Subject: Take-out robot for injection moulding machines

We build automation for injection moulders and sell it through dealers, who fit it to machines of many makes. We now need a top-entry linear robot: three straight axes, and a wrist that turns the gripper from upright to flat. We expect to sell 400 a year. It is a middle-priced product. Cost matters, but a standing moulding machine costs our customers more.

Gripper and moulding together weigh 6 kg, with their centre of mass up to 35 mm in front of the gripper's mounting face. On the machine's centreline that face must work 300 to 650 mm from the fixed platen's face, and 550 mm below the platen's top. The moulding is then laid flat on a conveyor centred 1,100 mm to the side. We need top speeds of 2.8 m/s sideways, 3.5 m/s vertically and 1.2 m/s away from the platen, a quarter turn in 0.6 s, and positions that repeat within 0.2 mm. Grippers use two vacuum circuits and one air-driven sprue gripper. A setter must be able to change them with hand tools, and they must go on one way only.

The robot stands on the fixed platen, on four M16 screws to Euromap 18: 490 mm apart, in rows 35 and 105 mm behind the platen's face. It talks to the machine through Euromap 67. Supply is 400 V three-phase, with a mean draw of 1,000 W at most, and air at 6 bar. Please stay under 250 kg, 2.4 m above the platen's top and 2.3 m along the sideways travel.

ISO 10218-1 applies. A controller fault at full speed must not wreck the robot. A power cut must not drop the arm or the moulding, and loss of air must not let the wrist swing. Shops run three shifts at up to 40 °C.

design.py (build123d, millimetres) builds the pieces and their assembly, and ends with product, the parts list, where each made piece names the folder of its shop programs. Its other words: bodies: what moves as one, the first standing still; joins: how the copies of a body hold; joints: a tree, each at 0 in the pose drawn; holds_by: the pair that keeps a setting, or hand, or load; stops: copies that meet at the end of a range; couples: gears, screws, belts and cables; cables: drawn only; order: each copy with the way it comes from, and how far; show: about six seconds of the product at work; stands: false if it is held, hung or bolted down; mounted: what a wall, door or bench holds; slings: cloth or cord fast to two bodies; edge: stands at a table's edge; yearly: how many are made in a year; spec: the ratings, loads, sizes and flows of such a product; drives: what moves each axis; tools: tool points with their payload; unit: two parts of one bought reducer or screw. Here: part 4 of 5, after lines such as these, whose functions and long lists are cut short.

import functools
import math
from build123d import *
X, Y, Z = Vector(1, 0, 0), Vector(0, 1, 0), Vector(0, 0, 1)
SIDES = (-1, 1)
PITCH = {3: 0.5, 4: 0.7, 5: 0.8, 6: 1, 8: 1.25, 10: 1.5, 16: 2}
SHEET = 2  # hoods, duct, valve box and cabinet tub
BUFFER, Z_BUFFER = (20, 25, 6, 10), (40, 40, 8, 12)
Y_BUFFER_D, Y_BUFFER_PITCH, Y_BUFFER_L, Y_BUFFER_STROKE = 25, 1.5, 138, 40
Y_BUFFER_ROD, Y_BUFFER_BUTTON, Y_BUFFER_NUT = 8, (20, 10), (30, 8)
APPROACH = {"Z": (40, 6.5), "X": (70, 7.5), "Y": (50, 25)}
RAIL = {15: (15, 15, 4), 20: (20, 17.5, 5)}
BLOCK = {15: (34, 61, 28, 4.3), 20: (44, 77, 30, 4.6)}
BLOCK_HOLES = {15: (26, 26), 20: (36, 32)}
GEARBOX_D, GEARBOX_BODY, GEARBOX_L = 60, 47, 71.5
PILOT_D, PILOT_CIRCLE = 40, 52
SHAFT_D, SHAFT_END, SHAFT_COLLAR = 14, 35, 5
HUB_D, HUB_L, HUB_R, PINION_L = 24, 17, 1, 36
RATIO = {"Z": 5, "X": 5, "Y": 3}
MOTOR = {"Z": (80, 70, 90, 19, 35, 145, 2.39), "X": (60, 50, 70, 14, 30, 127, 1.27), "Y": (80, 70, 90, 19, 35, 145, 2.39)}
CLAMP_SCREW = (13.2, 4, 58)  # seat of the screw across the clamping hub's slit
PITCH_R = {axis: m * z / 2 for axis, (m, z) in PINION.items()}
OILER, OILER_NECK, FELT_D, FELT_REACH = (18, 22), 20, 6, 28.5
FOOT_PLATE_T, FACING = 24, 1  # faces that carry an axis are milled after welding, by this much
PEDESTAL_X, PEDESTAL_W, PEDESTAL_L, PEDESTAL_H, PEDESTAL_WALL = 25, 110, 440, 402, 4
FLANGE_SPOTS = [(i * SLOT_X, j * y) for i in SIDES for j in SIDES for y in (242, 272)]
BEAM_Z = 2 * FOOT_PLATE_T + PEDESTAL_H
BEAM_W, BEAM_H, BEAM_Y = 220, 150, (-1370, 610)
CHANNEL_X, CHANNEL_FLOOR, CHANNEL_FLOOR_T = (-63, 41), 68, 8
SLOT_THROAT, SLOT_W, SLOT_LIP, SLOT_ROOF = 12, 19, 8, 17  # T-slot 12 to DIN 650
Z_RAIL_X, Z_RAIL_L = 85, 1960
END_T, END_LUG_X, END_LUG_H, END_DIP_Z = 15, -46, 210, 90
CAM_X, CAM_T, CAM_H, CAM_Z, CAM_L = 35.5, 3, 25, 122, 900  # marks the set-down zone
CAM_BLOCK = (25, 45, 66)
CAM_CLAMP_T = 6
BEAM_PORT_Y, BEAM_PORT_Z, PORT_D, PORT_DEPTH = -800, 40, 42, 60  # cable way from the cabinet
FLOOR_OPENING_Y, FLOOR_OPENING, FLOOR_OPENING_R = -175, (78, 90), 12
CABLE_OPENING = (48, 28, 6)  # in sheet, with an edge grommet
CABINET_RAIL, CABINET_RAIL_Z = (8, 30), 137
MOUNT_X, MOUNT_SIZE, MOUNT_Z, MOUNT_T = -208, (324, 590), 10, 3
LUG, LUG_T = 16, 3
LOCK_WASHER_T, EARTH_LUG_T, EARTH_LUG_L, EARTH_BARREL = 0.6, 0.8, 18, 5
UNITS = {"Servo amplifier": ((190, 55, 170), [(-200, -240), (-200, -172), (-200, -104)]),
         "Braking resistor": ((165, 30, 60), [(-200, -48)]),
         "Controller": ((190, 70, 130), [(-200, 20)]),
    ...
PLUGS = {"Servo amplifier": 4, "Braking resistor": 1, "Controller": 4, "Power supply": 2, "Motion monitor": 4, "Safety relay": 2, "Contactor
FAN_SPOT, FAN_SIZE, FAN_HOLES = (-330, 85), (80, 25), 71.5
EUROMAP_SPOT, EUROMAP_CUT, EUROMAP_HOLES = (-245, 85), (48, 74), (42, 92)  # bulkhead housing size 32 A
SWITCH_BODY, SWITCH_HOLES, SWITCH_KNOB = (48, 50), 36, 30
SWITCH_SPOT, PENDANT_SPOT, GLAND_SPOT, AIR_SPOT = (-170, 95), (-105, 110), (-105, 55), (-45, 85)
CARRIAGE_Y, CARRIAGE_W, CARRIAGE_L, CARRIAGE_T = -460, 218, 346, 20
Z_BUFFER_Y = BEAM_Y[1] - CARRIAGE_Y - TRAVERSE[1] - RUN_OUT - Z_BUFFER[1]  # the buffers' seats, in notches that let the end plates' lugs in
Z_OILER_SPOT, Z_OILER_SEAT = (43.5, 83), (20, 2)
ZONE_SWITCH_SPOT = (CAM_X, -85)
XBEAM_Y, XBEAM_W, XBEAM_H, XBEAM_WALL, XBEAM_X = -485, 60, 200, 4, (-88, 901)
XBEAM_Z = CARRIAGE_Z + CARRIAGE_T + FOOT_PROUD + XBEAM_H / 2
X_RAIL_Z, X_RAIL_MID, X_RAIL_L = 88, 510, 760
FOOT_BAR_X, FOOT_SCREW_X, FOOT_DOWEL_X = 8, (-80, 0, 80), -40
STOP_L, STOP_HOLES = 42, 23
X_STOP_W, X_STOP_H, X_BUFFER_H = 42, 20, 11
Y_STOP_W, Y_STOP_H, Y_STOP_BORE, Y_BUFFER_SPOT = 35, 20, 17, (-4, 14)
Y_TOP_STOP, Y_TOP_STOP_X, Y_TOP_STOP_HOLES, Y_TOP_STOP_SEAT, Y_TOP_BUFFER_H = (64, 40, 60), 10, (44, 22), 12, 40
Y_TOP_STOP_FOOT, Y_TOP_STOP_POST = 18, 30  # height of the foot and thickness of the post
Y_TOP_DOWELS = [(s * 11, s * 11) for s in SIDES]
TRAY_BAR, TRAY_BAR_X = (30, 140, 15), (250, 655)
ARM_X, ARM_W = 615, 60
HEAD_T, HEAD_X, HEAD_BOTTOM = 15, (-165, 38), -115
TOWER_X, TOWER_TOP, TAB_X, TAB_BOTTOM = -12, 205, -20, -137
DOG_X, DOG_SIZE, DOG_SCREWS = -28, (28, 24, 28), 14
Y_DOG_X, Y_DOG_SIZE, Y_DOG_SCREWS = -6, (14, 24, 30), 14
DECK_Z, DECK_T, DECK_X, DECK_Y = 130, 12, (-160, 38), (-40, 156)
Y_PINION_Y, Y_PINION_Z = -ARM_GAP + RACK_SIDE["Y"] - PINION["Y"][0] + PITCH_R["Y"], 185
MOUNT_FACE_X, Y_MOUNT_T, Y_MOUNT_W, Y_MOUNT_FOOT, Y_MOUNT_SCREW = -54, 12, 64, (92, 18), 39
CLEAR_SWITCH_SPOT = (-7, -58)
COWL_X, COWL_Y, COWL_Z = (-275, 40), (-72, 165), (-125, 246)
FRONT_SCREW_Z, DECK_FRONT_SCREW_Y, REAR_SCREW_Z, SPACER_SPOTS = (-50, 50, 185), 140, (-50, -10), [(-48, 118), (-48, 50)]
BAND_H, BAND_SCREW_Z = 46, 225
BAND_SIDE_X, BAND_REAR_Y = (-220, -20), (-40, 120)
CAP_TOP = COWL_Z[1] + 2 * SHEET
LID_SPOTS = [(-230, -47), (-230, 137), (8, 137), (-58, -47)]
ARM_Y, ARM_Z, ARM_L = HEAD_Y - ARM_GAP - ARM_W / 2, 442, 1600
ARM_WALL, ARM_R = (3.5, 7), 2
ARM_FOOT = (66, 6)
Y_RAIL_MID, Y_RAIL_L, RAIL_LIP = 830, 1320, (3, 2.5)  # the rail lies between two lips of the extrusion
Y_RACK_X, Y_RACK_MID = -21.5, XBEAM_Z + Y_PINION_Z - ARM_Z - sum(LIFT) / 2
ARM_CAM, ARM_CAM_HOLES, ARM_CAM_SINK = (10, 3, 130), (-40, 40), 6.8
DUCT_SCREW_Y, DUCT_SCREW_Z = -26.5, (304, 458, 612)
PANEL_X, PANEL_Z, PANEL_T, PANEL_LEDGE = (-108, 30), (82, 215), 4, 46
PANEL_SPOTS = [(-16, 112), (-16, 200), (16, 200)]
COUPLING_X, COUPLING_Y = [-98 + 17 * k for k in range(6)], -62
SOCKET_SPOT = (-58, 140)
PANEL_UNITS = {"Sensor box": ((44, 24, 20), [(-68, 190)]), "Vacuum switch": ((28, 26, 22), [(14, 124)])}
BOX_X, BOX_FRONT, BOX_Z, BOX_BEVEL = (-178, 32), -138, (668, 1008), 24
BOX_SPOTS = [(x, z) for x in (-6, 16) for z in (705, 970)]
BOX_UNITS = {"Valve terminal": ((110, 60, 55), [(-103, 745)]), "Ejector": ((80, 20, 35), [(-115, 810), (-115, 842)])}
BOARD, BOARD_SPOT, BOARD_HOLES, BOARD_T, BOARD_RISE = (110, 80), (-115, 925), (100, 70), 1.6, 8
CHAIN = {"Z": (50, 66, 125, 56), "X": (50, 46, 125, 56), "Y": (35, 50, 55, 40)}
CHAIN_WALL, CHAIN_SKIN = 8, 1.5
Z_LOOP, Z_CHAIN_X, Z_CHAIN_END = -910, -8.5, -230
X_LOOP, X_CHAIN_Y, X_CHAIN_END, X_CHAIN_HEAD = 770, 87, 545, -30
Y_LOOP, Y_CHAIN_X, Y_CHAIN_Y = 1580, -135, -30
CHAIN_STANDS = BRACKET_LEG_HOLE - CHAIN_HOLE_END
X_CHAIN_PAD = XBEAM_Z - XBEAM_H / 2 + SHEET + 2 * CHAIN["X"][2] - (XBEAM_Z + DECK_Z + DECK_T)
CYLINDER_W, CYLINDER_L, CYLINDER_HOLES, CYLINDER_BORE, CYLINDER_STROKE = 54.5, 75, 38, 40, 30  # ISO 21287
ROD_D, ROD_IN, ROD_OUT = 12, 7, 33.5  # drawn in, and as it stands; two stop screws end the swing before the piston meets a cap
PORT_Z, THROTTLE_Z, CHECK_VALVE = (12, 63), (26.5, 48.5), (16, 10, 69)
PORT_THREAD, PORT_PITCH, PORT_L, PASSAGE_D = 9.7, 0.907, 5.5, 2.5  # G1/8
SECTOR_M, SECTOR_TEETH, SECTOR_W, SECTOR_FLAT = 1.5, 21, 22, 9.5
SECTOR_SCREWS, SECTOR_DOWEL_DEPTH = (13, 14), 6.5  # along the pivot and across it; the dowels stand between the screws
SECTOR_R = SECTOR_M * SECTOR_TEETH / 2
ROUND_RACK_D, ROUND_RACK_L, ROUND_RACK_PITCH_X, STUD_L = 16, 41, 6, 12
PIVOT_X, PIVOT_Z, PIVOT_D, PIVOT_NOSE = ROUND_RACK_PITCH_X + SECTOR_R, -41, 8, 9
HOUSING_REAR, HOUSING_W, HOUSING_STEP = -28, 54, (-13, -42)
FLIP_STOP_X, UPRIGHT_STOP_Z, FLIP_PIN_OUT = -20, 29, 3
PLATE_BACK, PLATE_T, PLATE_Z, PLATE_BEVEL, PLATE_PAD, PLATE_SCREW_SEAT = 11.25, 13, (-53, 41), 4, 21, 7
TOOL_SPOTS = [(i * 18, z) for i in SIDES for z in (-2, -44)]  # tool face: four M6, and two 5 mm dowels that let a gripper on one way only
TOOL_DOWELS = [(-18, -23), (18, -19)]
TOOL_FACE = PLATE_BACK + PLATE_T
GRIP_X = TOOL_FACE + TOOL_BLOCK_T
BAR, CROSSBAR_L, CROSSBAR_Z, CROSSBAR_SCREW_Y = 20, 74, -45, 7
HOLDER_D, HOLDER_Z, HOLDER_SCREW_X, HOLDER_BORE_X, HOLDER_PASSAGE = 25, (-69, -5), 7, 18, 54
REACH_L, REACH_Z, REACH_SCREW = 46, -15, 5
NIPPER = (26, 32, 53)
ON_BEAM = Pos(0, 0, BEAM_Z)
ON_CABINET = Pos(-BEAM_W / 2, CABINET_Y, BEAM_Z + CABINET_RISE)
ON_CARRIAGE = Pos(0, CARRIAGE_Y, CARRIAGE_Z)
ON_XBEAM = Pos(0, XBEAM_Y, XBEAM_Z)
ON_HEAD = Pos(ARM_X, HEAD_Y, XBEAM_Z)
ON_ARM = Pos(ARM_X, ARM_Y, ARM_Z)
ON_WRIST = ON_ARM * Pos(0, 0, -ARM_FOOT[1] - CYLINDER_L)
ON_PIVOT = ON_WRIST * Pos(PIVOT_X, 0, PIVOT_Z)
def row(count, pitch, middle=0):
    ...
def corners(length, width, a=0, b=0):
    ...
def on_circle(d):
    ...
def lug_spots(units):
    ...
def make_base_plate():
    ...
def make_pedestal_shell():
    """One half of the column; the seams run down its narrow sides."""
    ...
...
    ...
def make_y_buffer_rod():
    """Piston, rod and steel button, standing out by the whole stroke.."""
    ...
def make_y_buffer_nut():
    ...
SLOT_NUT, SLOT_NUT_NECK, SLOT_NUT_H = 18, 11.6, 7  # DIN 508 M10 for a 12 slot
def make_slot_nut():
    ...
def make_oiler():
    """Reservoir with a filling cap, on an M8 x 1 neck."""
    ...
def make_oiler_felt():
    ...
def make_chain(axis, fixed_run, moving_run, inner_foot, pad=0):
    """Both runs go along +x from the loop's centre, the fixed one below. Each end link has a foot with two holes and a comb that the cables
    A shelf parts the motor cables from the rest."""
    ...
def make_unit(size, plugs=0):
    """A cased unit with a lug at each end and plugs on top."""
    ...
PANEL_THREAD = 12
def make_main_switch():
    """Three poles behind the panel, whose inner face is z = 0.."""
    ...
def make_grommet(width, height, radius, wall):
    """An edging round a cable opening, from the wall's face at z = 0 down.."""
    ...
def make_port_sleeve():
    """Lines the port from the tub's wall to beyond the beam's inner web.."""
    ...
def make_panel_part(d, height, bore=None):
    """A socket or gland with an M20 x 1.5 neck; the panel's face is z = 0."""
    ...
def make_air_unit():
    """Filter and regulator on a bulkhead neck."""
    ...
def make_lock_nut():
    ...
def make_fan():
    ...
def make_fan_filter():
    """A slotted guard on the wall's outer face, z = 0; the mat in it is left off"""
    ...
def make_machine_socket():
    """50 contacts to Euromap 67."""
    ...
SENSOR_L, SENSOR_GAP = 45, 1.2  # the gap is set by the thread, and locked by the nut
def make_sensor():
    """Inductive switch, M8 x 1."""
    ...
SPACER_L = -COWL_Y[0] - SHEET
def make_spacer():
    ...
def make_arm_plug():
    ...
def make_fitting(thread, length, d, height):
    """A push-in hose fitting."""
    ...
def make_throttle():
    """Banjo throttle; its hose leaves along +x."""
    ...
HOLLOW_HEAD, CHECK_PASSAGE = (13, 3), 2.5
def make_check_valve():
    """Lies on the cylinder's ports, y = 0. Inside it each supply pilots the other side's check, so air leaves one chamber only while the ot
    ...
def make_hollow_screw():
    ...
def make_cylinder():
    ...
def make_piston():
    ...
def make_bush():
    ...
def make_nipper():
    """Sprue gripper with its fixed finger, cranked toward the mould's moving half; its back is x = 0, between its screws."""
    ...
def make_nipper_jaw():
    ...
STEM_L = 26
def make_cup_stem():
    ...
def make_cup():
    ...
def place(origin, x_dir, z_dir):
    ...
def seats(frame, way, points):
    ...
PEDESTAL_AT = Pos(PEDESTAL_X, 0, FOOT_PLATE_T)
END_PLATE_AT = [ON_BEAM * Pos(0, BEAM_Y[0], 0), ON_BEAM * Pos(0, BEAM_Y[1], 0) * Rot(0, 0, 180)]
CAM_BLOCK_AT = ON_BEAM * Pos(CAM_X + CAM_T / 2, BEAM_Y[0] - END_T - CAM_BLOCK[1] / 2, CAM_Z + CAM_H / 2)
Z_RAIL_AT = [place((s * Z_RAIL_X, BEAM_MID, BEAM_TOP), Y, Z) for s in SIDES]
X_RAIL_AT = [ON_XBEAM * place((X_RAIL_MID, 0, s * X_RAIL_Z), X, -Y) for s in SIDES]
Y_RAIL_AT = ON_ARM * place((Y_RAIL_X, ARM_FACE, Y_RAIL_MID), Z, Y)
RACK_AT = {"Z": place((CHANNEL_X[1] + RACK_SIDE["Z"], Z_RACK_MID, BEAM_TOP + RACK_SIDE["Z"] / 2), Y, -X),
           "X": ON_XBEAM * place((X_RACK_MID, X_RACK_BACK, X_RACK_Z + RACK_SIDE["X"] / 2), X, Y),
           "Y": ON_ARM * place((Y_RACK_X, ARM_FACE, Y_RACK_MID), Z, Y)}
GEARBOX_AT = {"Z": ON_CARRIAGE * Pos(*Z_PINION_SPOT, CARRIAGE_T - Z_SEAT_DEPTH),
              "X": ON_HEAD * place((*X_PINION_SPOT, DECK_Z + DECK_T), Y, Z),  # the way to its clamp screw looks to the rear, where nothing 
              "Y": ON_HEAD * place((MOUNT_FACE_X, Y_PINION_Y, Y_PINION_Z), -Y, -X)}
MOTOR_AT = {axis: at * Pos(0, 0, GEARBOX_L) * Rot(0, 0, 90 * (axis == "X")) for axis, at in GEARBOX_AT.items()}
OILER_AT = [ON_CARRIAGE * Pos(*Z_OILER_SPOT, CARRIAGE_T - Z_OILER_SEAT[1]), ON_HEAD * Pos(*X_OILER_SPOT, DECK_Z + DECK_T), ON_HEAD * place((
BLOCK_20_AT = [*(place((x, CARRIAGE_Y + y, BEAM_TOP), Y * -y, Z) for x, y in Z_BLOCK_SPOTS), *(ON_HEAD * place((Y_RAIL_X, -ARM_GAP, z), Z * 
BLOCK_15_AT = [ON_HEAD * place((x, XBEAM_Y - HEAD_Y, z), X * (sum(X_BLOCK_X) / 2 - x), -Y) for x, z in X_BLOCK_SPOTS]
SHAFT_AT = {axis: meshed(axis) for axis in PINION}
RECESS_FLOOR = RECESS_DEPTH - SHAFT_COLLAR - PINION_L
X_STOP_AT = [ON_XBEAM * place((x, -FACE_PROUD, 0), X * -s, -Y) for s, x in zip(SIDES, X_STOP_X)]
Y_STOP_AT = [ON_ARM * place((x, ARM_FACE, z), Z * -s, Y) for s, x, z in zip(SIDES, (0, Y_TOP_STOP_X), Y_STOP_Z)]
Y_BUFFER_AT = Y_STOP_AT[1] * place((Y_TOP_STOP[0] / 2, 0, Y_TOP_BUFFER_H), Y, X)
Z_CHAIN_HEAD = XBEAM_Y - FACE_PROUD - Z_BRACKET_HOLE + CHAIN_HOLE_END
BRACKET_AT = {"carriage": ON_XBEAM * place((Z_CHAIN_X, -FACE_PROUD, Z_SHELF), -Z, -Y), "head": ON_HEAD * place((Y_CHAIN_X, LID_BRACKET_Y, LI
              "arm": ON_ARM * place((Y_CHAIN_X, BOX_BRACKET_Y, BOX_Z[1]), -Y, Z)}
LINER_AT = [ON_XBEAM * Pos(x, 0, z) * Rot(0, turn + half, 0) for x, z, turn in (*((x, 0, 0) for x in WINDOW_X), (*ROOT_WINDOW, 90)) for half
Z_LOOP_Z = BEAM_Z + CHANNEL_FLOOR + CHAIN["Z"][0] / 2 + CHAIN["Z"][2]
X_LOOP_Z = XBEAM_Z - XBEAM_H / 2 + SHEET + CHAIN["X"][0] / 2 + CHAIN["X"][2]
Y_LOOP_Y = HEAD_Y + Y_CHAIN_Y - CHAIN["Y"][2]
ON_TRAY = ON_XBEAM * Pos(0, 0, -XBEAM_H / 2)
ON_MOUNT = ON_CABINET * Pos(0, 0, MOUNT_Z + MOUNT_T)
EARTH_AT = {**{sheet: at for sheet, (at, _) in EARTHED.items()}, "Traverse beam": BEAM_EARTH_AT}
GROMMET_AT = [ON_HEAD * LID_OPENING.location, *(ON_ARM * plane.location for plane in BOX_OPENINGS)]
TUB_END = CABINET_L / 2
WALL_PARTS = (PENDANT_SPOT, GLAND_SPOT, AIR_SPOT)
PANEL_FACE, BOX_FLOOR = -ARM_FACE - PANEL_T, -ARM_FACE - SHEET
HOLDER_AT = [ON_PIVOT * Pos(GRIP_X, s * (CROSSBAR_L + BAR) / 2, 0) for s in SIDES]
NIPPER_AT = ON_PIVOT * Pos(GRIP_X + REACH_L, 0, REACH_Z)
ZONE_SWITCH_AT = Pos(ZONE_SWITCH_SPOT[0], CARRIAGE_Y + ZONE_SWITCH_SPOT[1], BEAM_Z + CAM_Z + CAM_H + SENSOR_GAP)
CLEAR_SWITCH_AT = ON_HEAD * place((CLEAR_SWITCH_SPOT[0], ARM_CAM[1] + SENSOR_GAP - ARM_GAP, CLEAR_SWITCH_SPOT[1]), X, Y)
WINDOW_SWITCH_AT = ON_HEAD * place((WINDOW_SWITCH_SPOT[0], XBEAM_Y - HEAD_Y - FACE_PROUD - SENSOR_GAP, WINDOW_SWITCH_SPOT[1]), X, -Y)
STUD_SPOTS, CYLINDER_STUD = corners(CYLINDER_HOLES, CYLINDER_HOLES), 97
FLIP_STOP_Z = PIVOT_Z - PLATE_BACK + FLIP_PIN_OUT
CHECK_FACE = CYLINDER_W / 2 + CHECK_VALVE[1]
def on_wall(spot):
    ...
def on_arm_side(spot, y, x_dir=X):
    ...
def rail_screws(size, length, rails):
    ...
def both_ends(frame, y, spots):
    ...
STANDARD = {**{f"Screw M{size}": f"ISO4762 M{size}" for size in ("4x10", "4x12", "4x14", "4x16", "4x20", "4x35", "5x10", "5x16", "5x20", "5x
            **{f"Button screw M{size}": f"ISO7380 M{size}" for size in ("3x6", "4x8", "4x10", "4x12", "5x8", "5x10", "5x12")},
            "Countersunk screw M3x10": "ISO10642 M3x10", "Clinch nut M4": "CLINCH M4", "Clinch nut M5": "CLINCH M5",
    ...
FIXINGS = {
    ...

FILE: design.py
    "head front nuts": ("Clinch nut M4", "head", seats(ON_HEAD, -Y, [(x, COWL_Y[1] - SHEET, BAND_SCREW_Z) for x in BAND_SIDE_X]), "Head front-1"),
    "head side nuts": ("Clinch nut M4", "head", seats(ON_HEAD, X, [(COWL_X[0] + SHEET, y, BAND_SCREW_Z) for y in BAND_REAR_Y]), "Head side-1"),
    "head front": ("Button screw M4x10", "head", seats(ON_HEAD, X, [(COWL_X[1], y, z) for y, z in FRONT_SCREWS])),
    "head side": ("Button screw M4x10", "head", seats(ON_HEAD, -Y, [(x, COWL_Y[0], z) for x, z in SPACER_SPOTS]) + seats(ON_HEAD, -X, [(HEAD_X[0] - SHEET, HEAD_T / 2, z) for z in REAR_SCREW_Z])),
    "head cap standoffs": ("Standoff M4x24", "head", seats(ON_HEAD, Z, [(x, y, CAP_TOP - SHEET) for x, y in LID_SPOTS]), "Head cap-1"),
    "head cap": ("Button screw M4x8", "head", seats(ON_HEAD, Y, [(x, COWL_Y[1] + SHEET, BAND_SCREW_Z) for x in BAND_SIDE_X]) + seats(ON_HEAD, -X, [(COWL_X[0] - SHEET, y, BAND_SCREW_Z) for y in BAND_REAR_Y])),
    "head lid nuts": ("Clinch nut M4", "head", seats(ON_HEAD, -Z, [(x, y, LID_TOP - SHEET) for x, y in LID_BRACKET_SCREWS]), "Head lid-1"),
    "head lid": ("Button screw M4x8", "head", seats(ON_HEAD, Z, [(x, y, LID_TOP) for x, y in LID_SPOTS])),

    "Y rail": ("Screw M5x16", "arm", rail_screws(20, Y_RAIL_L, [Y_RAIL_AT])),
    "Y rack": ("Screw M4x12", "arm", seats(ON_ARM, -Y, [(Y_RACK_X, ARM_FACE - ARM_WALL[1], z) for z in Y_RACK_SCREW_Z])),
    "arm cam": ("Countersunk screw M3x10", "arm", seats(ON_ARM, Y, [(x, ARM_FACE + ARM_CAM[1], z) for x, z in ARM_CAM_SCREWS[0]])),
    "Y stop": ("Screw M5x25", "arm", seats(Y_STOP_AT[0], Z, [(x, y, Y_STOP_H - 4) for x, y in corners(STOP_HOLES, STOP_HOLES)])),
    "Y top stop dowels": ("Dowel 6x12", "arm", seats(Y_STOP_AT[1], -Z, [(x, y, 6) for x, y in Y_TOP_DOWELS]), "Y top stop-1"),
    "Y top stop": ("Screw M6x20", "arm", seats(Y_STOP_AT[1], Z, [(x, y, Y_TOP_STOP_SEAT) for x, y in corners(*Y_TOP_STOP_HOLES)])),
    "duct": ("Button screw M4x10", "arm", [at for s in SIDES for at in seats(ON_ARM, X * s, [(s * (ARM_FACE + SHEET), DUCT_SCREW_Y, z) for z in DUCT_SCREW_Z])]),
    "service panel": ("Button screw M5x12", "arm", [on_arm_side(p, PANEL_FACE) for p in PANEL_SPOTS]),
    "sensor box": ("Button screw M4x8", "arm", [on_arm_side(p, PANEL_FACE - LUG_T) for p in SENSOR_BOX_SCREWS]),

    "vacuum switch": ("Screw M4x14", "arm", [on_arm_side(p, PANEL_FACE - LUG_T) for p in SWITCH_SCREWS]),
    "valve box nuts": ("Clinch nut M4", "arm", seats(ON_ARM, Y, [(x, -ARM_FACE, z) for x, z in lug_spots(BOX_UNITS)] + [(x, BOX_FRONT + SHEET, z) for x, z in BOX_COVER_SCREWS]) + seats(ON_ARM, -Z, [(x, y, BOX_Z[1] - SHEET) for x, y in BOX_BRACKET_SCREWS]), "Valve box-1"),
    "board standoffs": ("Standoff M3x8", "arm", [on_arm_side(p, -ARM_FACE) for p in BOARD_SCREWS], "Valve box-1"),
    "valve box": ("Button screw M5x10", "arm", [on_arm_side(p, BOX_FLOOR) for p in BOX_SPOTS]),
    "valves": ("Button screw M4x8", "arm", [on_arm_side(p, BOX_FLOOR - LUG_T) for p in lug_spots(BOX_UNITS)]),
    "board": ("Button screw M3x6", "arm", [on_arm_side(p, -ARM_FACE - BOARD_RISE - BOARD_T) for p in BOARD_SCREWS]),
    "valve cover": ("Button screw M4x8", "arm", [on_arm_side(p, BOX_FRONT - SHEET) for p in BOX_COVER_SCREWS]),
    "studs": ("Stud", "arm", seats(ON_ARM, -Z, [(x, y, -CYLINDER_STUD) for x, y in STUD_SPOTS])),
    "wrist nuts": ("Locking nut M5", "arm", seats(ON_WRIST, -Z, [(x, y, POCKET_ROOF) for x, y in STUD_SPOTS])),
    "flip stop nut": ("Thin nut M5", "arm", seats(ON_WRIST, -Z, [(FLIP_STOP_X, 0, HOUSING_STEP[1])])),
    "flip stop": ("Set screw M5x16", "arm", seats(ON_WRIST, -Z, [(FLIP_STOP_X, 0, FLIP_STOP_Z)])),

    "sector dowels": ("Dowel 4x12", "wrist", seats(ON_PIVOT, -X, [(SECTOR_FLAT + 6, 0, z) for z in row(2, SECTOR_SCREWS[1])]), "Flip plate-1"),
    "flip plate": ("Screw M4x14", "wrist", seats(ON_PIVOT, X, [(TOOL_FACE - PLATE_SCREW_SEAT, y, z) for y, z in corners(*SECTOR_SCREWS)])),
    "flip pin": ("Dowel 6x12", "wrist", seats(ON_PIVOT, -X, [(PLATE_BACK - FLIP_PIN_OUT + 12, 0, FLIP_PIN_Z)]), "Flip plate-1"),
    "upright stop": ("Set screw M6x8", "wrist", seats(ON_PIVOT, X, [(PIVOT_NOSE + 8, 0, UPRIGHT_STOP_Z)])),
    "upright stop lock": ("Set screw M6x6", "wrist", seats(ON_PIVOT, X, [(PIVOT_NOSE + 8 + 6, 0, UPRIGHT_STOP_Z)])),
    "tool dowels": ("Dowel 5x20", "wrist", seats(ON_PIVOT, X, [(TOOL_FACE - 10, y, z) for y, z in TOOL_DOWELS]), "Flip plate-1"),
    "tool block": ("Screw M6x25", "wrist", seats(ON_PIVOT, X, [(GRIP_X - 8, y, z) for y, z in TOOL_SPOTS])),
    "reach bar": ("Screw M6x25", "wrist", seats(ON_PIVOT, -X, [(TOOL_FACE + 8, 0, REACH_Z)])),
    "crossbar": ("Screw M5x30", "wrist", seats(ON_PIVOT, X, [(GRIP_X + BAR, s * CROSSBAR_SCREW_Y, CROSSBAR_Z) for s in SIDES])),
    "cup holders": ("Screw M5x30", "wrist", both_ends(ON_PIVOT, CROSSBAR_L / 2 + BAR, [(GRIP_X + HOLDER_SCREW_X, CROSSBAR_Z)])),
    "nipper": ("Screw M4x35", "wrist", seats(NIPPER_AT, X, [(NIPPER[0], 0, s * REACH_SCREW) for s in SIDES])),
}


def fasteners(piece):
    part = standard(STANDARD[piece])
    return [at * part for name, _, spots, *_ in FIXINGS.values() if name == piece for at in spots]


def fixing(key):
    """The names of one set's copies."""
    piece, _, spots, *_ = FIXINGS[key]
    before = sum(len(FIXINGS[k][2]) for k in list(FIXINGS)[:list(FIXINGS).index(key)] if FIXINGS[k][0] == piece)
    return [f"{piece}-{before + n + 1}" for n in range(len(spots))]


def several(part, places):
    return [at * part for at in places]


def units(name):
    size, spots = UNITS[name]
    return several(make_unit(size, PLUGS[name]), [ON_MOUNT * Pos(x, y, 0) for x, y in spots])


def arm_units(table, name, y, x_dir=X):
    size, spots = table[name]
    return several(make_unit(size, PLUGS.get(name, 0)), [on_arm_side(p, y, x_dir) for p in spots])


if __name__ == "__main__":
    assembly = Compound(children=[
        Pos(PEDESTAL_X, 0, 0) * make_base_plate(),  # Base plate-1
        *several(make_pedestal_shell(), [PEDESTAL_AT, PEDESTAL_AT * Rot(0, 0, 180)]),  # Pedestal shell
        Pos(0, 0, BEAM_Z - FOOT_PLATE_T) * make_top_flange(),  # Top flange-1
        ON_BEAM * make_traverse_beam(),  # Traverse beam-1
        *several(make_slot_nut(), [ON_BEAM * Pos(x, y, SLOT_LIP) for x, y in FLANGE_SPOTS]),  # Slot nut
        *several(make_end_plate(), END_PLATE_AT),  # End plate
        *several(make_buffer(*Z_BUFFER), [ON_CARRIAGE * place((s * Z_RAIL_X, s * Z_BUFFER_Y, CARRIAGE_T / 2), X, Y * s) for s in SIDES]),  # Z buffer
        CAM_BLOCK_AT * make_cam_holder(),  # Cam holder-1
        CAM_BLOCK_AT * Pos(-CAM_T - CAM_CLAMP_T, 0, 0) * make_cam_clamp(),  # Cam clamp-1
        ON_BEAM * Pos(CAM_X, BEAM_Y[0] - END_T - CAM_BLOCK[1], CAM_Z) * make_zone_cam(),  # Zone cam-1
        *several(make_rail(20, Z_RAIL_L), Z_RAIL_AT),  # Z rail
        RACK_AT["Z"] * make_z_rack(),  # Z rack-1

        ON_CABINET * make_cabinet_tub(),  # Cabinet tub-1
        ON_CABINET * Pos(-SHEET, 0, CABINET_RAIL_Z) * make_cabinet_rail(),  # Cabinet rail-1
        ON_CABINET * make_cabinet_hood(),  # Cabinet hood-1
        ON_CABINET * make_cabinet_back(),  # Cabinet back-1
        ON_CABINET * make_cabinet_lid(),  # Cabinet lid-1
        ON_CABINET * Pos(0, 0, MOUNT_Z) * make_mounting_plate(),  # Mounting plate-1
        *several(make_lock_washer(), EARTH_AT.values()),  # Lock washer
        *several(make_earth_lug(), [at * Pos(0, 0, LOCK_WASHER_T) for at in EARTH_AT.values()]),  # Earth lug
        *units("Servo amplifier"),  # Servo amplifier
        *units("Braking resistor"),  # Braking resistor
        *units("Controller"),  # Controller
        *units("Power supply"),  # Power supply
        *units("Motion monitor"),  # Motion monitor
        *units("Safety relay"),  # Safety relay
        *units("Contactor"),  # Contactor
        *units("Line filter"),  # Line filter
        *units("Terminal strip"),  # Terminal strip
        *units("Capacitor module"),  # Capacitor module
        ON_CABINET * place((FAN_SPOT[0], TUB_END - SHEET, FAN_SPOT[1]), X, -Y) * make_fan(),  # Fan-1
        on_wall(FAN_SPOT) * make_fan_filter(),  # Dust filter-1
        on_wall(EUROMAP_SPOT) * make_machine_socket(),  # Machine socket-1
        on_wall(SWITCH_SPOT) * Pos(0, 0, -SHEET) * make_main_switch(),  # Main switch-1
        on_wall(PENDANT_SPOT) * make_panel_part(28, 18),  # Pendant socket-1
        on_wall(GLAND_SPOT) * make_panel_part(26, 24, bore=8),  # Mains gland-1
        on_wall(AIR_SPOT) * make_air_unit(),  # Air unit-1
        *several(make_lock_nut(), [on_wall(p) * Pos(0, 0, -SHEET) * Rot(180, 0, 0) for p in WALL_PARTS] + [on_arm_side(SOCKET_SPOT, -ARM_FACE) * Rot(180, 0, 0)]),  # Lock nut
        place((-BEAM_W / 2 - SHEET, BEAM_PORT_Y, BEAM_Z + BEAM_PORT_Z), Y, -X) * make_port_sleeve(),  # Port sleeve-1
        ON_BEAM * Pos(Z_CHAIN_X, FLOOR_OPENING_Y, CHANNEL_FLOOR) * make_grommet(*FLOOR_OPENING, FLOOR_OPENING_R, CHANNEL_FLOOR_T),  # Floor grommet-1
        *several(make_grommet(*CABLE_OPENING, SHEET), GROMMET_AT),  # Grommet

        ON_CARRIAGE * make_carriage_plate(),  # Carriage plate-1
        *several(make_ball_block(20), BLOCK_20_AT),  # Ball block 20
        *several(make_oiler(), OILER_AT),  # Oiler
        *several(make_oiler_felt(), OILER_AT),  # Oiler felt
        *several(make_sensor(), [ZONE_SWITCH_AT, CLEAR_SWITCH_AT, WINDOW_SWITCH_AT]),  # Inductive switch
        ON_CARRIAGE * make_near_hood(),  # Near hood-1
        ON_CARRIAGE * make_far_hood(),  # Far hood-1
        ON_CARRIAGE * make_carriage_cap(),  # Carriage cap-1
        place((Z_CHAIN_X, Z_LOOP, Z_LOOP_Z), Y, Z) * make_chain("Z", Z_CHAIN_END - Z_LOOP, Z_CHAIN_HEAD - Z_LOOP, True),  # Z chain-1
        BRACKET_AT["carriage"] * make_z_chain_bracket(),  # Z chain bracket-1
        *several(make_chain_bracket(), [BRACKET_AT["head"], BRACKET_AT["arm"]]),  # Chain bracket

        GEARBOX_AT["Z"] * make_gearbox("Z"),  # Z gearbox-1
        GEARBOX_AT["Z"] * make_gearbox_input("Z"),  # Z gearbox input-1
        SHAFT_AT["Z"] * make_gearbox_output(),  # Z gearbox output-1
        SHAFT_AT["Z"] * Pos(0, 0, -SHAFT_COLLAR - PINION_L) * make_z_pinion(),  # Z pinion-1
        MOTOR_AT["Z"] * make_motor("Z"),  # Z motor-1
        MOTOR_AT["Z"] * make_rotor("Z"),  # Z rotor-1
        GEARBOX_AT["X"] * make_gearbox("X"),  # X gearbox-1
        GEARBOX_AT["X"] * make_gearbox_input("X"),  # X gearbox input-1
        SHAFT_AT["X"] * make_gearbox_output(),  # X gearbox output-1
        SHAFT_AT["X"] * Pos(0, 0, -SHAFT_COLLAR - PINION_L) * make_x_pinion(),  # X pinion-1
        MOTOR_AT["X"] * make_motor("X"),  # X motor-1
        MOTOR_AT["X"] * make_rotor("X"),  # X rotor-1
        GEARBOX_AT["Y"] * make_gearbox("Y"),  # Y gearbox-1
        GEARBOX_AT["Y"] * make_gearbox_input("Y"),  # Y gearbox input-1
        SHAFT_AT["Y"] * make_gearbox_output(),  # Y gearbox output-1
        SHAFT_AT["Y"] * Pos(0, 0, -SHAFT_COLLAR - PINION_L) * make_y_pinion(),  # Y pinion-1
        MOTOR_AT["Y"] * make_motor("Y"),  # Y motor-1
        MOTOR_AT["Y"] * make_rotor("Y"),  # Y rotor-1
        *several(make_end_washer(), [SHAFT_AT[axis] * place((0, 0, RECESS_FLOOR), X, -Z) for axis in "ZXY"]),  # End washer

        ON_XBEAM * make_x_beam_face(),  # X beam face-1
        ON_XBEAM * make_x_beam_channel(),  # X beam channel-1
        *several(make_x_beam_end(), [ON_XBEAM * Pos(x, 0, 0) for x in (XBEAM_X[0] - XBEAM_WALL, XBEAM_X[1])]),  # X beam end
        *several(make_window_liner(), LINER_AT),  # Window liner
        *several(make_foot_bar(), [ON_CARRIAGE * Pos(FOOT_BAR_X, y, CARRIAGE_T) * Rot(0, 0, turn) for y, turn in zip(FOOT_BAR_Y, (0, 180))]),  # Foot bar
        *several(make_rail(15, X_RAIL_L), X_RAIL_AT),  # X rail
        RACK_AT["X"] * make_x_rack(),  # X rack-1
        *several(make_x_stop(), X_STOP_AT),  # X stop
        *several(make_buffer(*BUFFER), [at * place((STOP_L / 2, *p), Y, X) for at, p in zip([*X_STOP_AT, Y_STOP_AT[0]], [(0, X_BUFFER_H)] * 2 + [Y_BUFFER_SPOT])]),  # Buffer
        *several(make_tray_bar(), [ON_TRAY * Pos(x, 0, 0) for x in TRAY_BAR_X]),  # Tray bar
        ON_TRAY * make_chain_tray(),  # Chain tray-1
        place((X_LOOP, XBEAM_Y + X_CHAIN_Y, X_LOOP_Z), -X, Z) * make_chain("X", X_LOOP - X_CHAIN_END, X_LOOP - ARM_X - X_CHAIN_HEAD, True, X_CHAIN_PAD),  # X chain-1

        ON_HEAD * make_head_plate(),  # Head plate-1
        *several(make_ball_block(15), BLOCK_15_AT),  # Ball block 15
        ON_HEAD * Pos(0, 0, TOWER_TOP) * make_striker(),  # Striker-1
        ON_HEAD * Pos(DOG_X, HEAD_T, 0) * make_dog(),  # Dog-1
        ON_HEAD * Pos(Y_DOG_X, 0, Y_DOG_Z) * make_y_dog(),  # Y dog-1
        ON_HEAD * Pos(0, 0, DECK_Z) * make_drive_deck(),  # Drive deck-1
        ON_HEAD * Pos(MOUNT_FACE_X, Y_PINION_Y, Y_PINION_Z) * make_y_mount(),  # Y mount-1
        *several(make_spacer(), seats(ON_HEAD, -Y, [(x, 0, z) for x, z in SPACER_SPOTS])),  # Spacer
        ON_HEAD * make_head_front(),  # Head front-1
        ON_HEAD * make_head_side(),  # Head side-1
        ON_HEAD * make_head_cap(),  # Head cap-1
        ON_HEAD * make_head_lid(),  # Head lid-1
        place((ARM_X + Y_CHAIN_X, Y_LOOP_Y, Y_LOOP), -Z, -Y) * make_chain("Y", Y_LOOP - XBEAM_Z - LID_TOP - CHAIN_STANDS, Y_LOOP - ARM_Z - BOX_Z[1] - CHAIN_STANDS, False),  # Y chain-1

        ON_ARM * make_arm(),  # Arm-1
        ON_ARM * make_arm_foot(),  # Arm foot-1
        ON_ARM * Pos(0, 0, ARM_L) * make_arm_plug(),  # Arm plug-1
        Y_RAIL_AT * make_rail(20, Y_RAIL_L),  # Y rail-1
        RACK_AT["Y"] * make_y_rack(),  # Y rack-1
        Y_STOP_AT[0] * make_y_stop(),  # Y stop-1
        Y_STOP_AT[1] * make_y_top_stop(),  # Y top stop-1
        Y_BUFFER_AT * make_y_buffer(),  # Y buffer-1
        Y_BUFFER_AT * make_y_buffer_rod(),  # Y buffer rod-1
        Y_STOP_AT[1] * place((-Y_TOP_STOP_POST / 2, 0, Y_TOP_BUFFER_H), Y, -X) * make_y_buffer_nut(),  # Y buffer nut-1
        ON_ARM * Pos(CLEAR_SWITCH_SPOT[0], ARM_FACE, ARM_CAM_Z[0]) * make_arm_cam(),  # Arm cam-1
        ON_ARM * make_duct(),  # Duct-1
        ON_ARM * make_service_panel(),  # Service panel-1
        on_arm_side(SOCKET_SPOT, PANEL_FACE) * make_panel_part(44, 22),  # Tool socket-1
        *arm_units(PANEL_UNITS, "Sensor box", PANEL_FACE),  # Sensor box
        *arm_units(PANEL_UNITS, "Vacuum switch", PANEL_FACE, x_dir=Z),  # Vacuum switch
        *several(make_fitting(10, 12, 13, 16), seats(ON_ARM, -Z, [(x, COUPLING_Y, PANEL_Z[0]) for x in COUPLING_X])),  # Hose coupling
        ON_ARM * make_valve_box(),  # Valve box-1
        ON_ARM * make_valve_cover(),  # Valve cover-1
        *arm_units(BOX_UNITS, "Valve terminal", BOX_FLOOR),  # Valve terminal
        *arm_units(BOX_UNITS, "Ejector", BOX_FLOOR),  # Ejector
        on_arm_side(BOARD_SPOT, -ARM_FACE - BOARD_RISE) * make_io_board(),  # IO board-1

        ON_WRIST * make_cylinder(),  # Flip cylinder-1
        ON_WRIST * make_piston(),  # Flip piston-1
        ON_WRIST * Pos(0, CYLINDER_W / 2, 0) * make_check_valve(),  # Check valve-1
        *several(make_hollow_screw(), [ON_WRIST * place((0, CHECK_FACE - HOLLOW_HEAD[1], z), Z, Y) for z in PORT_Z]),  # Hollow screw
        *several(make_throttle(), [ON_WRIST * place((0, CHECK_FACE, z), -X, Y) for z in THROTTLE_Z]),  # Throttle
        ON_WRIST * make_wrist_housing(),  # Wrist housing-1
        ON_WRIST * Pos(0, 0, -ROD_OUT) * make_wrist_rack(),  # Wrist rack-1
        *several(make_bush(), both_ends(ON_PIVOT, HOUSING_W / 2, [(0, 0)])),  # Bush
        ON_PIVOT * place((0, 0, 0), X, Y) * make_sector(),  # Sector-1
        ON_PIVOT * place((0, 0, 0), X, Y) * make_pivot_pin(),  # Pivot pin-1
        ON_PIVOT * make_flip_plate(),  # Flip plate-1
        ON_PIVOT * make_tool_block(),  # Tool block-1
        ON_PIVOT * Pos(GRIP_X, 0, CROSSBAR_Z) * make_crossbar(),  # Crossbar-1
        ON_PIVOT * Pos(GRIP_X, 0, REACH_Z) * make_reach_bar(),  # Reach bar-1
        *several(make_cup_holder(), HOLDER_AT),  # Cup holder
        *several(make_fitting(5, 5, 9, 14), [at * Pos(HOLDER_BORE_X, 0, HOLDER_Z[1]) for at in HOLDER_AT]),  # Cup fitting
        *several(make_cup_stem(), [at * Pos(HOLDER_BORE_X, 0, HOLDER_Z[0]) for at in HOLDER_AT]),  # Cup stem
        *several(make_cup(), [at * Pos(HOLDER_BORE_X, 0, HOLDER_Z[0] - STEM_L) for at in HOLDER_AT]),  # Suction cup
        NIPPER_AT * make_nipper(),  # Sprue gripper-1
        NIPPER_AT * make_nipper_jaw(),  # Sprue gripper jaw-1

        *fasteners("Screw M4x10"),  # Screw M4x10
        *fasteners("Screw M4x12"),  # Screw M4x12
        *fasteners("Screw M4x14"),  # Screw M4x14
        *fasteners("Screw M4x16"),  # Screw M4x16
        *fasteners("Screw M4x20"),  # Screw M4x20
        *fasteners("Screw M4x35"),  # Screw M4x35
        *fasteners("Screw M5x10"),  # Screw M5x10
        *fasteners("Screw M5x16"),  # Screw M5x16
        *fasteners("Screw M5x20"),  # Screw M5x20
        *fasteners("Screw M5x25"),  # Screw M5x25
        *fasteners("Screw M5x30"),  # Screw M5x30
        *fasteners("Screw M5x35"),  # Screw M5x35
        *fasteners("Screw M6x12"),  # Screw M6x12
        *fasteners("Screw M6x16"),  # Screw M6x16
        *fasteners("Screw M6x20"),  # Screw M6x20
        *fasteners("Screw M6x25"),  # Screw M6x25
        *fasteners("Screw M6x30"),  # Screw M6x30
        *fasteners("Screw M8x30"),  # Screw M8x30
        *fasteners("Screw M10x40"),  # Screw M10x40
        *fasteners("Screw M16x30"),  # Screw M16x30
        *fasteners("Button screw M3x6"),  # Button screw M3x6
        *fasteners("Button screw M4x8"),  # Button screw M4x8
        *fasteners("Button screw M4x10"),  # Button screw M4x10
        *fasteners("Button screw M4x12"),  # Button screw M4x12
        *fasteners("Button screw M5x8"),  # Button screw M5x8
        *fasteners("Button screw M5x10"),  # Button screw M5x10
        *fasteners("Button screw M5x12"),  # Button screw M5x12
        *fasteners("Countersunk screw M3x10"),  # Countersunk screw M3x10
        *fasteners("Clinch nut M4"),  # Clinch nut M4
        *fasteners("Clinch nut M5"),  # Clinch nut M5
        *fasteners("Standoff M3x8"),  # Standoff M3x8
        *fasteners("Standoff M4x24"),  # Standoff M4x24
        *fasteners("Standoff M5x10"),  # Standoff M5x10
        *fasteners("Set screw M5x16"),  # Set screw M5x16
        *fasteners("Set screw M6x6"),  # Set screw M6x6
        *fasteners("Set screw M6x8"),  # Set screw M6x8
        *fasteners("Dowel 4x12"),  # Dowel 4x12
        *fasteners("Dowel 5x20"),  # Dowel 5x20
        *fasteners("Dowel 6x12"),  # Dowel 6x12
        *fasteners("Dowel 6x30"),  # Dowel 6x30
        *fasteners("Stud"),  # Stud
        *fasteners("Earth stud"),  # Earth stud
        *fasteners("Nut M5"),  # Nut M5
        *fasteners("Locking nut M5"),  # Locking nut M5

        *fasteners("Thin nut M5"),  # Thin nut M5
        *fasteners("Sensor nut"),  # Sensor nut
    ])


# ---------------------------------------------------------------- Product

def copies(piece, last, first=1):
    return [f"{piece}-{n}" for n in range(first, last + 1)]


def ones(*pieces):
    return [f"{piece}-1" for piece in pieces]


def made(material, finish, *names):
    return {name: {"folder": name.lower().replace(" ", "_"), "material": material, "finish": finish} for name in names}


def bought(name, material, finish, grams, *threads):
    return {"bought": name, "material": material, "finish": finish, "grams": grams, **({"threads": sum(threads, [])} if threads else {})}


def thread(male, d, spots, z0, z1, pitch=None):
    return [{"male": male, "d": d, "pitch": pitch or PITCH[d], "from": [x, y, z0], "to": [x, y, z1]} for x, y in spots]


def ports(levels, face):
    return [{"male": False, "d": PORT_THREAD, "pitch": PORT_PITCH, "from": [0, face, z], "to": [0, face - PORT_L, z]} for z in levels]


def drive_pieces(axis, motor, case_grams, rotor_grams):
    gearbox = f"planetary gearbox size 60, {RATIO[axis]}:1, input flange {MOTOR[axis][0]}, output bearings for 1000 N radial"
    return {f"{axis} motor": bought(motor, "aluminium", "black paint", case_grams), f"{axis} rotor": bought(motor, "steel", "steel", rotor_grams),
            f"{axis} gearbox": bought(gearbox, "steel", "blackened steel", 650, thread(False, 5, on_circle(PILOT_CIRCLE), 0, 11), thread(False, 5, on_circle(MOTOR[axis][2]), GEARBOX_L, GEARBOX_L - 14)),
            f"{axis} gearbox input": bought(gearbox, "steel", "steel", 160, [CLAMP_THREAD]), f"{axis} gearbox output": bought(gearbox, "steel", "steel", 270, thread(False, 5, AXIS, -SHAFT_END, 13 - SHAFT_END))}


AXIS = [(0, 0)]
CLAMP_THREAD = {"male": False, "d": 4, "pitch": PITCH[4], "from": [CLAMP_SCREW[0], -0.5, CLAMP_SCREW[2]], "to": [CLAMP_SCREW[0], -10, CLAMP_SCREW[2]]}
NECK = thread(True, 20, AXIS, 0, -PANEL_THREAD, 1.5)
GREY, CABINET_GREY, BEAM_GREY, DUCT_GREY, GREEN = "#3d4042 paint", "#54585c paint", "#64686a paint", "#7d8184 paint", "#8cc852 paint"
LARGE_MOTOR = "servo motor 1.07 kW 400 V, 2.39 N m, 1.7 N m at its 6000 rpm, with 24 V spring-applied brake of 3.2 N m that closes in 30 ms, and safe multiturn absolute encoder"
MONITOR = ("safe motion monitor 24 V 6 W, PL d, for three encoders and three reference switches: safely limited position and speed, brake test, torque off within 10 ms; set to "
           + ", ".join(f"{axis} {ms} ms and {rate} m/s2" for axis, (ms, rate) in APPROACH.items()))
HYDRAULIC_BUFFER = f"hydraulic shock absorber M{Y_BUFFER_D} x {Y_BUFFER_PITCH}, {Y_BUFFER_STROKE} stroke, self-compensating, 300 J a stroke at up to 5 m/s"
CYLINDER = f"compact air cylinder ISO 21287 {CYLINDER_BORE} x {CYLINDER_STROKE} with two position switches"
PIECES = {
    **made("mild steel S235", GREY, "Base plate", "Pedestal shell", "Top flange", "Tray bar"),
    **made("mild steel S235", BEAM_GREY, "End plate", "Cam holder"),
    **made("mild steel S235", GREEN, "X beam face", "X beam channel", "X beam end", "Window liner", "Foot bar"),
    **made("mild steel S235", "zinc steel", "Cam clamp", "Zone cam", "Arm cam", "Chain bracket", "Z chain bracket"),
    **made("aluminium 5052-H32", "black paint", "Service panel"),
    **made("steel DC01", CABINET_GREY, "Cabinet tub", "Cabinet hood", "Cabinet back"),
    **made("mild steel S235", CABINET_GREY, "Cabinet rail"),
    **made("steel DC01", GREEN, "Cabinet lid"),
    **made("galvanised steel DX51D", "zinc steel", "Mounting plate"),
    **made("aluminium 5052-H32", GREY, "Near hood", "Far hood", "Head front", "Head side", "Head lid", "Valve box", "Valve cover"),
    **made("aluminium 5052-H32", GREEN, "Carriage cap", "Head cap"),
    **made("aluminium 5052-H32", DUCT_GREY, "Duct", "Chain tray"),
    **made("aluminium 6063-T6", BEAM_GREY, "Traverse beam"),
    **made("aluminium 6061-T6", CABINET_GREY, "Arm", "Arm foot"),
    **made("aluminium 6061-T6", GREY, "Carriage plate", "Head plate"),
    **made("aluminium 6061-T6", GREEN, "X stop"),
    **made("aluminium 6061-T6", "aluminium", "Drive deck", "Y mount", "Dog", "Y dog", "Striker", "Y stop", "Y top stop", "Wrist housing", "Flip plate", "Tool block", "Crossbar", "Reach bar", "Cup holder"),
    **made("steel C45", "steel", "Z rack", "X rack", "Y rack"),
    **made("case-hardening steel 16MnCr5", "steel", "Z pinion", "X pinion", "Y pinion", "Pivot pin"),
    **made("alloy steel 42CrMo4", "blackened steel", "Sector", "Wrist rack"),
    **made("FR4", "green plastic", "IO board"),
    **drive_pieces("Z", LARGE_MOTOR, 2300, 900), **drive_pieces("Y", LARGE_MOTOR, 2300, 900),
    **drive_pieces("X", "servo motor 400 W 400 V, 1.27 N m to 3500 rpm, with 24 V spring-applied brake of 1.3 N m that closes in 30 ms, and safe multiturn absolute encoder", 1250, 400),
    "Z rail": bought(f"profile rail size 20, {Z_RAIL_L} long", "hardened steel", "steel", 4330),
    "Y rail": bought(f"profile rail size 20, {Y_RAIL_L} long", "hardened steel", "steel", 2910),
    "X rail": bought(f"profile rail size 15, {X_RAIL_L} long", "hardened steel", "steel", 1100),
    **{f"Ball block {size}": bought(f"linear ball guide block size {size}, preloaded, with wipers and grease nipple", "hardened steel", "steel", grams, thread(False, RAIL[size][2], corners(*BLOCK_HOLES[size]), BLOCK[size][2], BLOCK[size][2] - BLOCK_THREAD)) for size, grams in ((20, 330), (15, 190))},
    "Oiler": bought("felt wick oiler M8 x 1", "aluminium", "aluminium", 12, thread(True, 8, AXIS, 0, -OILER_NECK, 1)),
    "Oiler felt": bought("felt wick oiler M8 x 1", "felt", "white felt", 1),
    "End washer": bought("fender washer DIN 522 5.3 x 20 x 1.5", "steel", "zinc steel", 3.4),
    "Lock washer": bought("serrated lock washer DIN 6798 A 5.3", "spring steel", "zinc steel", 0.3),
    "Earth lug": bought("ring lug M5 for an earth wire of 2.5 mm2", "copper", "nickel", 1.5),
    "Grommet": bought("edge grommet 48 x 28 for 2 mm sheet", "rubber EPDM", "black rubber", 1),
    "Floor grommet": bought("edge grommet 78 x 90 for an 8 mm wall", "rubber EPDM", "black rubber", 4),
    "Port sleeve": bought("push-in cable sleeve 42 x 51", "rubber EPDM", "black rubber", 8),
    "Slot nut": bought("T-slot nut DIN 508 M10 x 12", "steel", "zinc steel", 22, thread(False, 10, AXIS, -SLOT_NUT_H, SLOT_NUT_H)),
    **{piece: bought(f"cellular polyurethane buffer {d} x {length} with M{stud} stud", "foam", "black rubber", grams, thread(True, stud, AXIS, 0, -reach))
       for piece, (d, length, stud, reach), grams in (("Buffer", BUFFER, 10), ("Z buffer", Z_BUFFER, 55))},
    "Y buffer": bought(HYDRAULIC_BUFFER, "steel", "blackened steel", 350, thread(True, Y_BUFFER_D, AXIS, 0, Y_BUFFER_HEXAGON[1] - Y_BUFFER_L, Y_BUFFER_PITCH)),
    "Y buffer rod": bought(HYDRAULIC_BUFFER, "hardened steel", "steel", 60),
    "Y buffer nut": bought(f"lock nut M{Y_BUFFER_D} x {Y_BUFFER_PITCH}", "steel", "blackened steel", 20, thread(False, Y_BUFFER_D, AXIS, 0, Y_BUFFER_NUT[1], Y_BUFFER_PITCH)),
    **{f"{axis} chain": bought(f"energy chain {height} x {width}, {width - 2 * CHAIN_WALL} inside, bend radius {radius}, with end links and strain relief combs", "PA6-GF30", "black plastic", grams)
       for (axis, (height, width, radius, _)), grams in zip(CHAIN.items(), (1500, 750, 400))},
    "Servo amplifier": bought("servo amplifier 400 V, 5 A rated, 15 A peak, with safe torque off, short-circuit braking, safe brake output and encoder output", "aluminium", "grey paint", 1700),
    "Braking resistor": bought("braking resistor 150 ohm 200 W with thermal switch", "aluminium", "aluminium", 450),
    "Controller": bought("robot controller 24 V 25 W with fieldbus master and Euromap 67 relays", "aluminium", "dark grey paint", 1300),
    "Power supply": bought("power supply 400 V to 24 V 5 A, fused", "aluminium", "aluminium", 700),
    "Motion monitor": bought(MONITOR, "PC V0", "yellow plastic", 400),
    "Safety relay": bought("two-channel safety relay 24 V with delayed contacts", "PC V0", "yellow plastic", 350),
    "Contactor": bought("contactor 400 V 9 A, 24 V coil", "PA6 V0", "grey plastic", 330),
    "Line filter": bought("three-phase line filter 400 V 7 A", "aluminium", "aluminium", 500),
    "Terminal strip": bought("terminal strip with 6 A fuses and earth terminals", "PA6 V0", "grey plastic", 220),
    "Capacitor module": bought("capacitor buffer module 24 V, carries 5 A for 0.5 s after a power cut", "aluminium", "grey paint", 500),
    "Fan": bought("fan 24 V 2 W, 80 x 25", "PBT-GF30", "black plastic", 85, thread(False, 4, corners(FAN_HOLES, FAN_HOLES), 0, 12)),
    "Dust filter": bought("dust filter 80 x 80 with mat", "ABS", "black plastic", 20),
    "Machine socket": bought("50-pole heavy-duty socket in a size 32 A housing, Euromap 67", "aluminium", "grey paint", 260),
    "Main switch": bought("lockable three-pole main switch 400 V 16 A, four-hole mounting 36 x 36", "PA6 V0", "red plastic", 110, thread(False, 4, corners(SWITCH_HOLES, SWITCH_HOLES), 0, -10)),
    "Pendant socket": bought("17-pole socket for the hand terminal with its stop button", "brass", "nickel", 60, NECK),
    "Mains gland": bought("cable gland M20 with strain relief", "PA6", "grey plastic", 14, NECK),
    "Air unit": bought("air filter and regulator 6 bar with shut-off valve and pressure switch", "aluminium", "aluminium", 260, NECK),
    "Tool socket": bought("19-pole gripper socket 24 V", "PA6 V0", "black plastic", 45, NECK),
    "Lock nut": bought("gland lock nut M20 x 1.5", "brass", "nickel", 6, thread(False, 20, AXIS, 0, 4, 1.5)),
    "Inductive switch": bought("inductive switch M8 x 1, 24 V, 3 mm range", "stainless steel", "steel", 14, thread(True, 8, AXIS, 0.5, SENSOR_L, 1)),
    "Spacer": bought(f"hexagon spacer M4 x {SPACER_L}", "steel", "zinc steel", 23, thread(True, 4, AXIS, 0, -8), thread(False, 4, AXIS, SPACER_L, SPACER_L - 10)),
    "Arm plug": bought("end plug for a 60 x 60 profile", "HDPE", "black plastic", 16),
    "Sensor box": bought("sensor distributor box, four ports, 24 V", "PA6", "black plastic", 35),
    "Vacuum switch": bought("two-channel digital vacuum switch 24 V", "PBT-GF30", "white plastic", 30),
    "Hose coupling": bought("screw-in coupling M10 x 1 for 6 mm hose at both ends", "brass", "#3565b0 plastic", 12, thread(True, 10, AXIS, 0, -12, 1)),
    "Cup fitting": bought("push-in fitting M5 for 6 mm hose", "brass", "nickel", 4, thread(True, 5, AXIS, 0, -5)),
    "Valve terminal": bought("valve terminal, six coils 24 V 1 W: a 5/3 valve that vents at rest, a 5/2 impulse valve and two normally open 3/2 valves", "aluminium", "aluminium", 520),
    "Ejector": bought("vacuum ejector with silencer, check valve that holds the vacuum, and normally closed release valve 24 V 1 W", "acetal", "black plastic", 90),
    "Flip cylinder": bought(CYLINDER, "aluminium", "aluminium", 400, ports(PORT_Z, CYLINDER_W / 2)),
    "Flip piston": bought(CYLINDER, "steel", "steel", 95, thread(False, 8, AXIS, -ROD_OUT, STUD_L + 2 - ROD_OUT)),
    "Check valve": bought("twin pilot check valve G1/8, cross-piloted inside, for mounting on a cylinder's ports", "aluminium", "aluminium", 25, ports(THROTTLE_Z, CHECK_VALVE[1])),
    "Hollow screw": bought("hollow screw G1/8", "brass", "nickel", 8, thread(True, PORT_THREAD, AXIS, 0, HOLLOW_HEAD[1] - CHECK_VALVE[1] - 5, PORT_PITCH)),
    "Throttle": bought("banjo throttle G1/8", "brass", "nickel", 22, thread(True, PORT_THREAD, AXIS, 0, -5, PORT_PITCH)),
    "Bush": bought("flanged sintered bronze bush 8 x 12 x 16", "sintered bronze", "bronze", 9),
    "Cup stem": bought("bellows suction cup 22 with M8 stem", "aluminium", "aluminium", 8, thread(True, 8, AXIS, 0, 8)),
    "Suction cup": bought("bellows suction cup 22 with M8 stem", "silicone", "white rubber", 4),
    "Sprue gripper": bought("air gripper cylinder for sprues, double-acting, 6 mm stroke, 60 N", "aluminium", "aluminium", 110),
    "Sprue gripper jaw": bought("air gripper cylinder for sprues, double-acting, 6 mm stroke, 60 N", "steel", "steel", 18),
    **{piece: {"bought": name} for piece, name in STANDARD.items()},
}
PIECES["Arm foot"]["threads"] = thread(False, 5, STUD_SPOTS, 0, -ARM_FOOT[1])
PIECES["Wrist housing"]["threads"] = thread(False, 5, [(FLIP_STOP_X, 0)], HOUSING_STEP[1], HOUSING_STEP[1] + 12)
PIECES["Carriage plate"]["threads"] = thread(False, 8, [ZONE_SWITCH_SPOT], 0, CARRIAGE_T, 1) + thread(False, 8, [Z_OILER_SPOT], 0, CARRIAGE_T - Z_OILER_SEAT[1], 1)

CABINET_UNITS = [name for piece, (_, spots) in UNITS.items() for name in copies(piece, len(spots))]
X_BEAM = [*ones("X beam face", "X beam channel"), *copies("X beam end", 2), *copies("Window liner", len(LINER_AT)), *copies("Foot bar", 2)]
LINKS = {
    "frame": ones("Base plate"),
    "carriage": [*ones("Carriage plate", "Inductive switch", "Near hood", "Far hood", "Carriage cap", "Z chain", "Z chain bracket", "Z gearbox", "Z motor", "X rack", "Chain tray", "Oiler", "Oiler felt"),
                 *copies("Ball block 20", 4), *X_BEAM, *copies("X rail", 2), *copies("X stop", 2), *copies("Buffer", 2), *copies("Z buffer", 2), *copies("Tray bar", 2)],
    "head": [*ones("Head plate", "Dog", "Y dog", "Striker", "Drive deck", "Y mount", "Head front", "Head side", "Head cap", "Head lid", "X chain", "Y chain", "X gearbox", "X motor", "Y gearbox", "Y motor"),
             *copies("Ball block 15", 4), *copies("Ball block 20", 6, 5), *copies("Spacer", 2), *copies("Oiler", 3, 2), *copies("Oiler felt", 3, 2), *copies("Inductive switch", 3, 2), "Chain bracket-1", "Grommet-1"],
    "arm": [*ones("Arm", "Arm foot", "Arm plug", "Y rail", "Y rack", "Arm cam", "Duct", "Service panel", "Tool socket", "Sensor box", "Vacuum switch", "Valve box", "Valve cover", "Valve terminal", "IO board", "Flip cylinder", "Wrist housing"),
            *ones("Y stop", "Y top stop", "Y buffer", "Y buffer nut", "Check valve"), "Buffer-3", *copies("Hollow screw", 2), *copies("Hose coupling", 6), *copies("Ejector", 2), *copies("Throttle", 2), *copies("Bush", 2), *copies("Grommet", 3, 2), "Lock nut-4", "Chain bracket-2"],
    "buffer rod": ones("Y buffer rod"),
    "piston": ones("Flip piston", "Wrist rack"),
    "wrist": ones("Sector", "Pivot pin", "Flip plate", "Tool block", "Crossbar", "Reach bar", "Sprue gripper"),
    **{f"cup {n}": [f"{piece}-{n}" for piece in ("Cup holder", "Cup fitting", "Cup stem", "Suction cup")] for n in (1, 2)},
    "jaw": ones("Sprue gripper jaw"),
    **{f"{axis} pinion": [*ones(f"{axis} pinion", f"{axis} gearbox output"), f"End washer-{n}"] for n, axis in enumerate("ZXY", 1)},
    **{f"{axis} rotor": ones(f"{axis} rotor", f"{axis} gearbox input") for axis in "ZXY"},
}

# Each servo axis: its joint, the link that carries its motor, the way its pinion goes along the rack, top speed in mm/s
SERVO = {"Z": ("traverse", "carriage", Y, 3300), "X": ("demould", "head", X, 1400), "Y": ("lift", "head", -Z, 4100)}
GEAR_EFFICIENCY, PEAK_FACTOR = 0.95, 3
AIR_PRESSURE, WRIST_EFFICIENCY = 0.6, 0.85  # MPa; what seals, teeth and bushes leave


def numbers(vector):
    return [round(v, 4) + 0.0 for v in Vector(vector)]


def spot(frame, *point):
    return numbers((frame * Pos(*point)).position) if point else numbers(frame.position)


def pinion_ratio(axis):
    """Degrees of the pinion for each millimetre of its axis."""
    sense = SERVO[axis][2].dot(Plane(GEARBOX_AT[axis]).z_dir.cross(Plane(RACK_AT[axis]).z_dir))
    return math.copysign(math.degrees(1 / PITCH_R[axis]), sense)


def thrust(axis):
    return round(MOTOR[axis][6] * RATIO[axis] * GEAR_EFFICIENCY * 1000 / PITCH_R[axis])


def flip_torque(rod):
    return round(AIR_PRESSURE * math.pi / 4 * (CYLINDER_BORE ** 2 - rod ** 2) * SECTOR_R * WRIST_EFFICIENCY / 1000, 1)


def put(way, travel, *names):
    return {"put": list(names), "from": numbers(way), "travel": travel}


def swing(path, *names):
    return {"put": list(names), "path": [numbers(p) for p in path]}


def group(name, *steps):
    return {"group": name, "steps": list(steps)}


def first(*names):
    return {"put": list(names)}
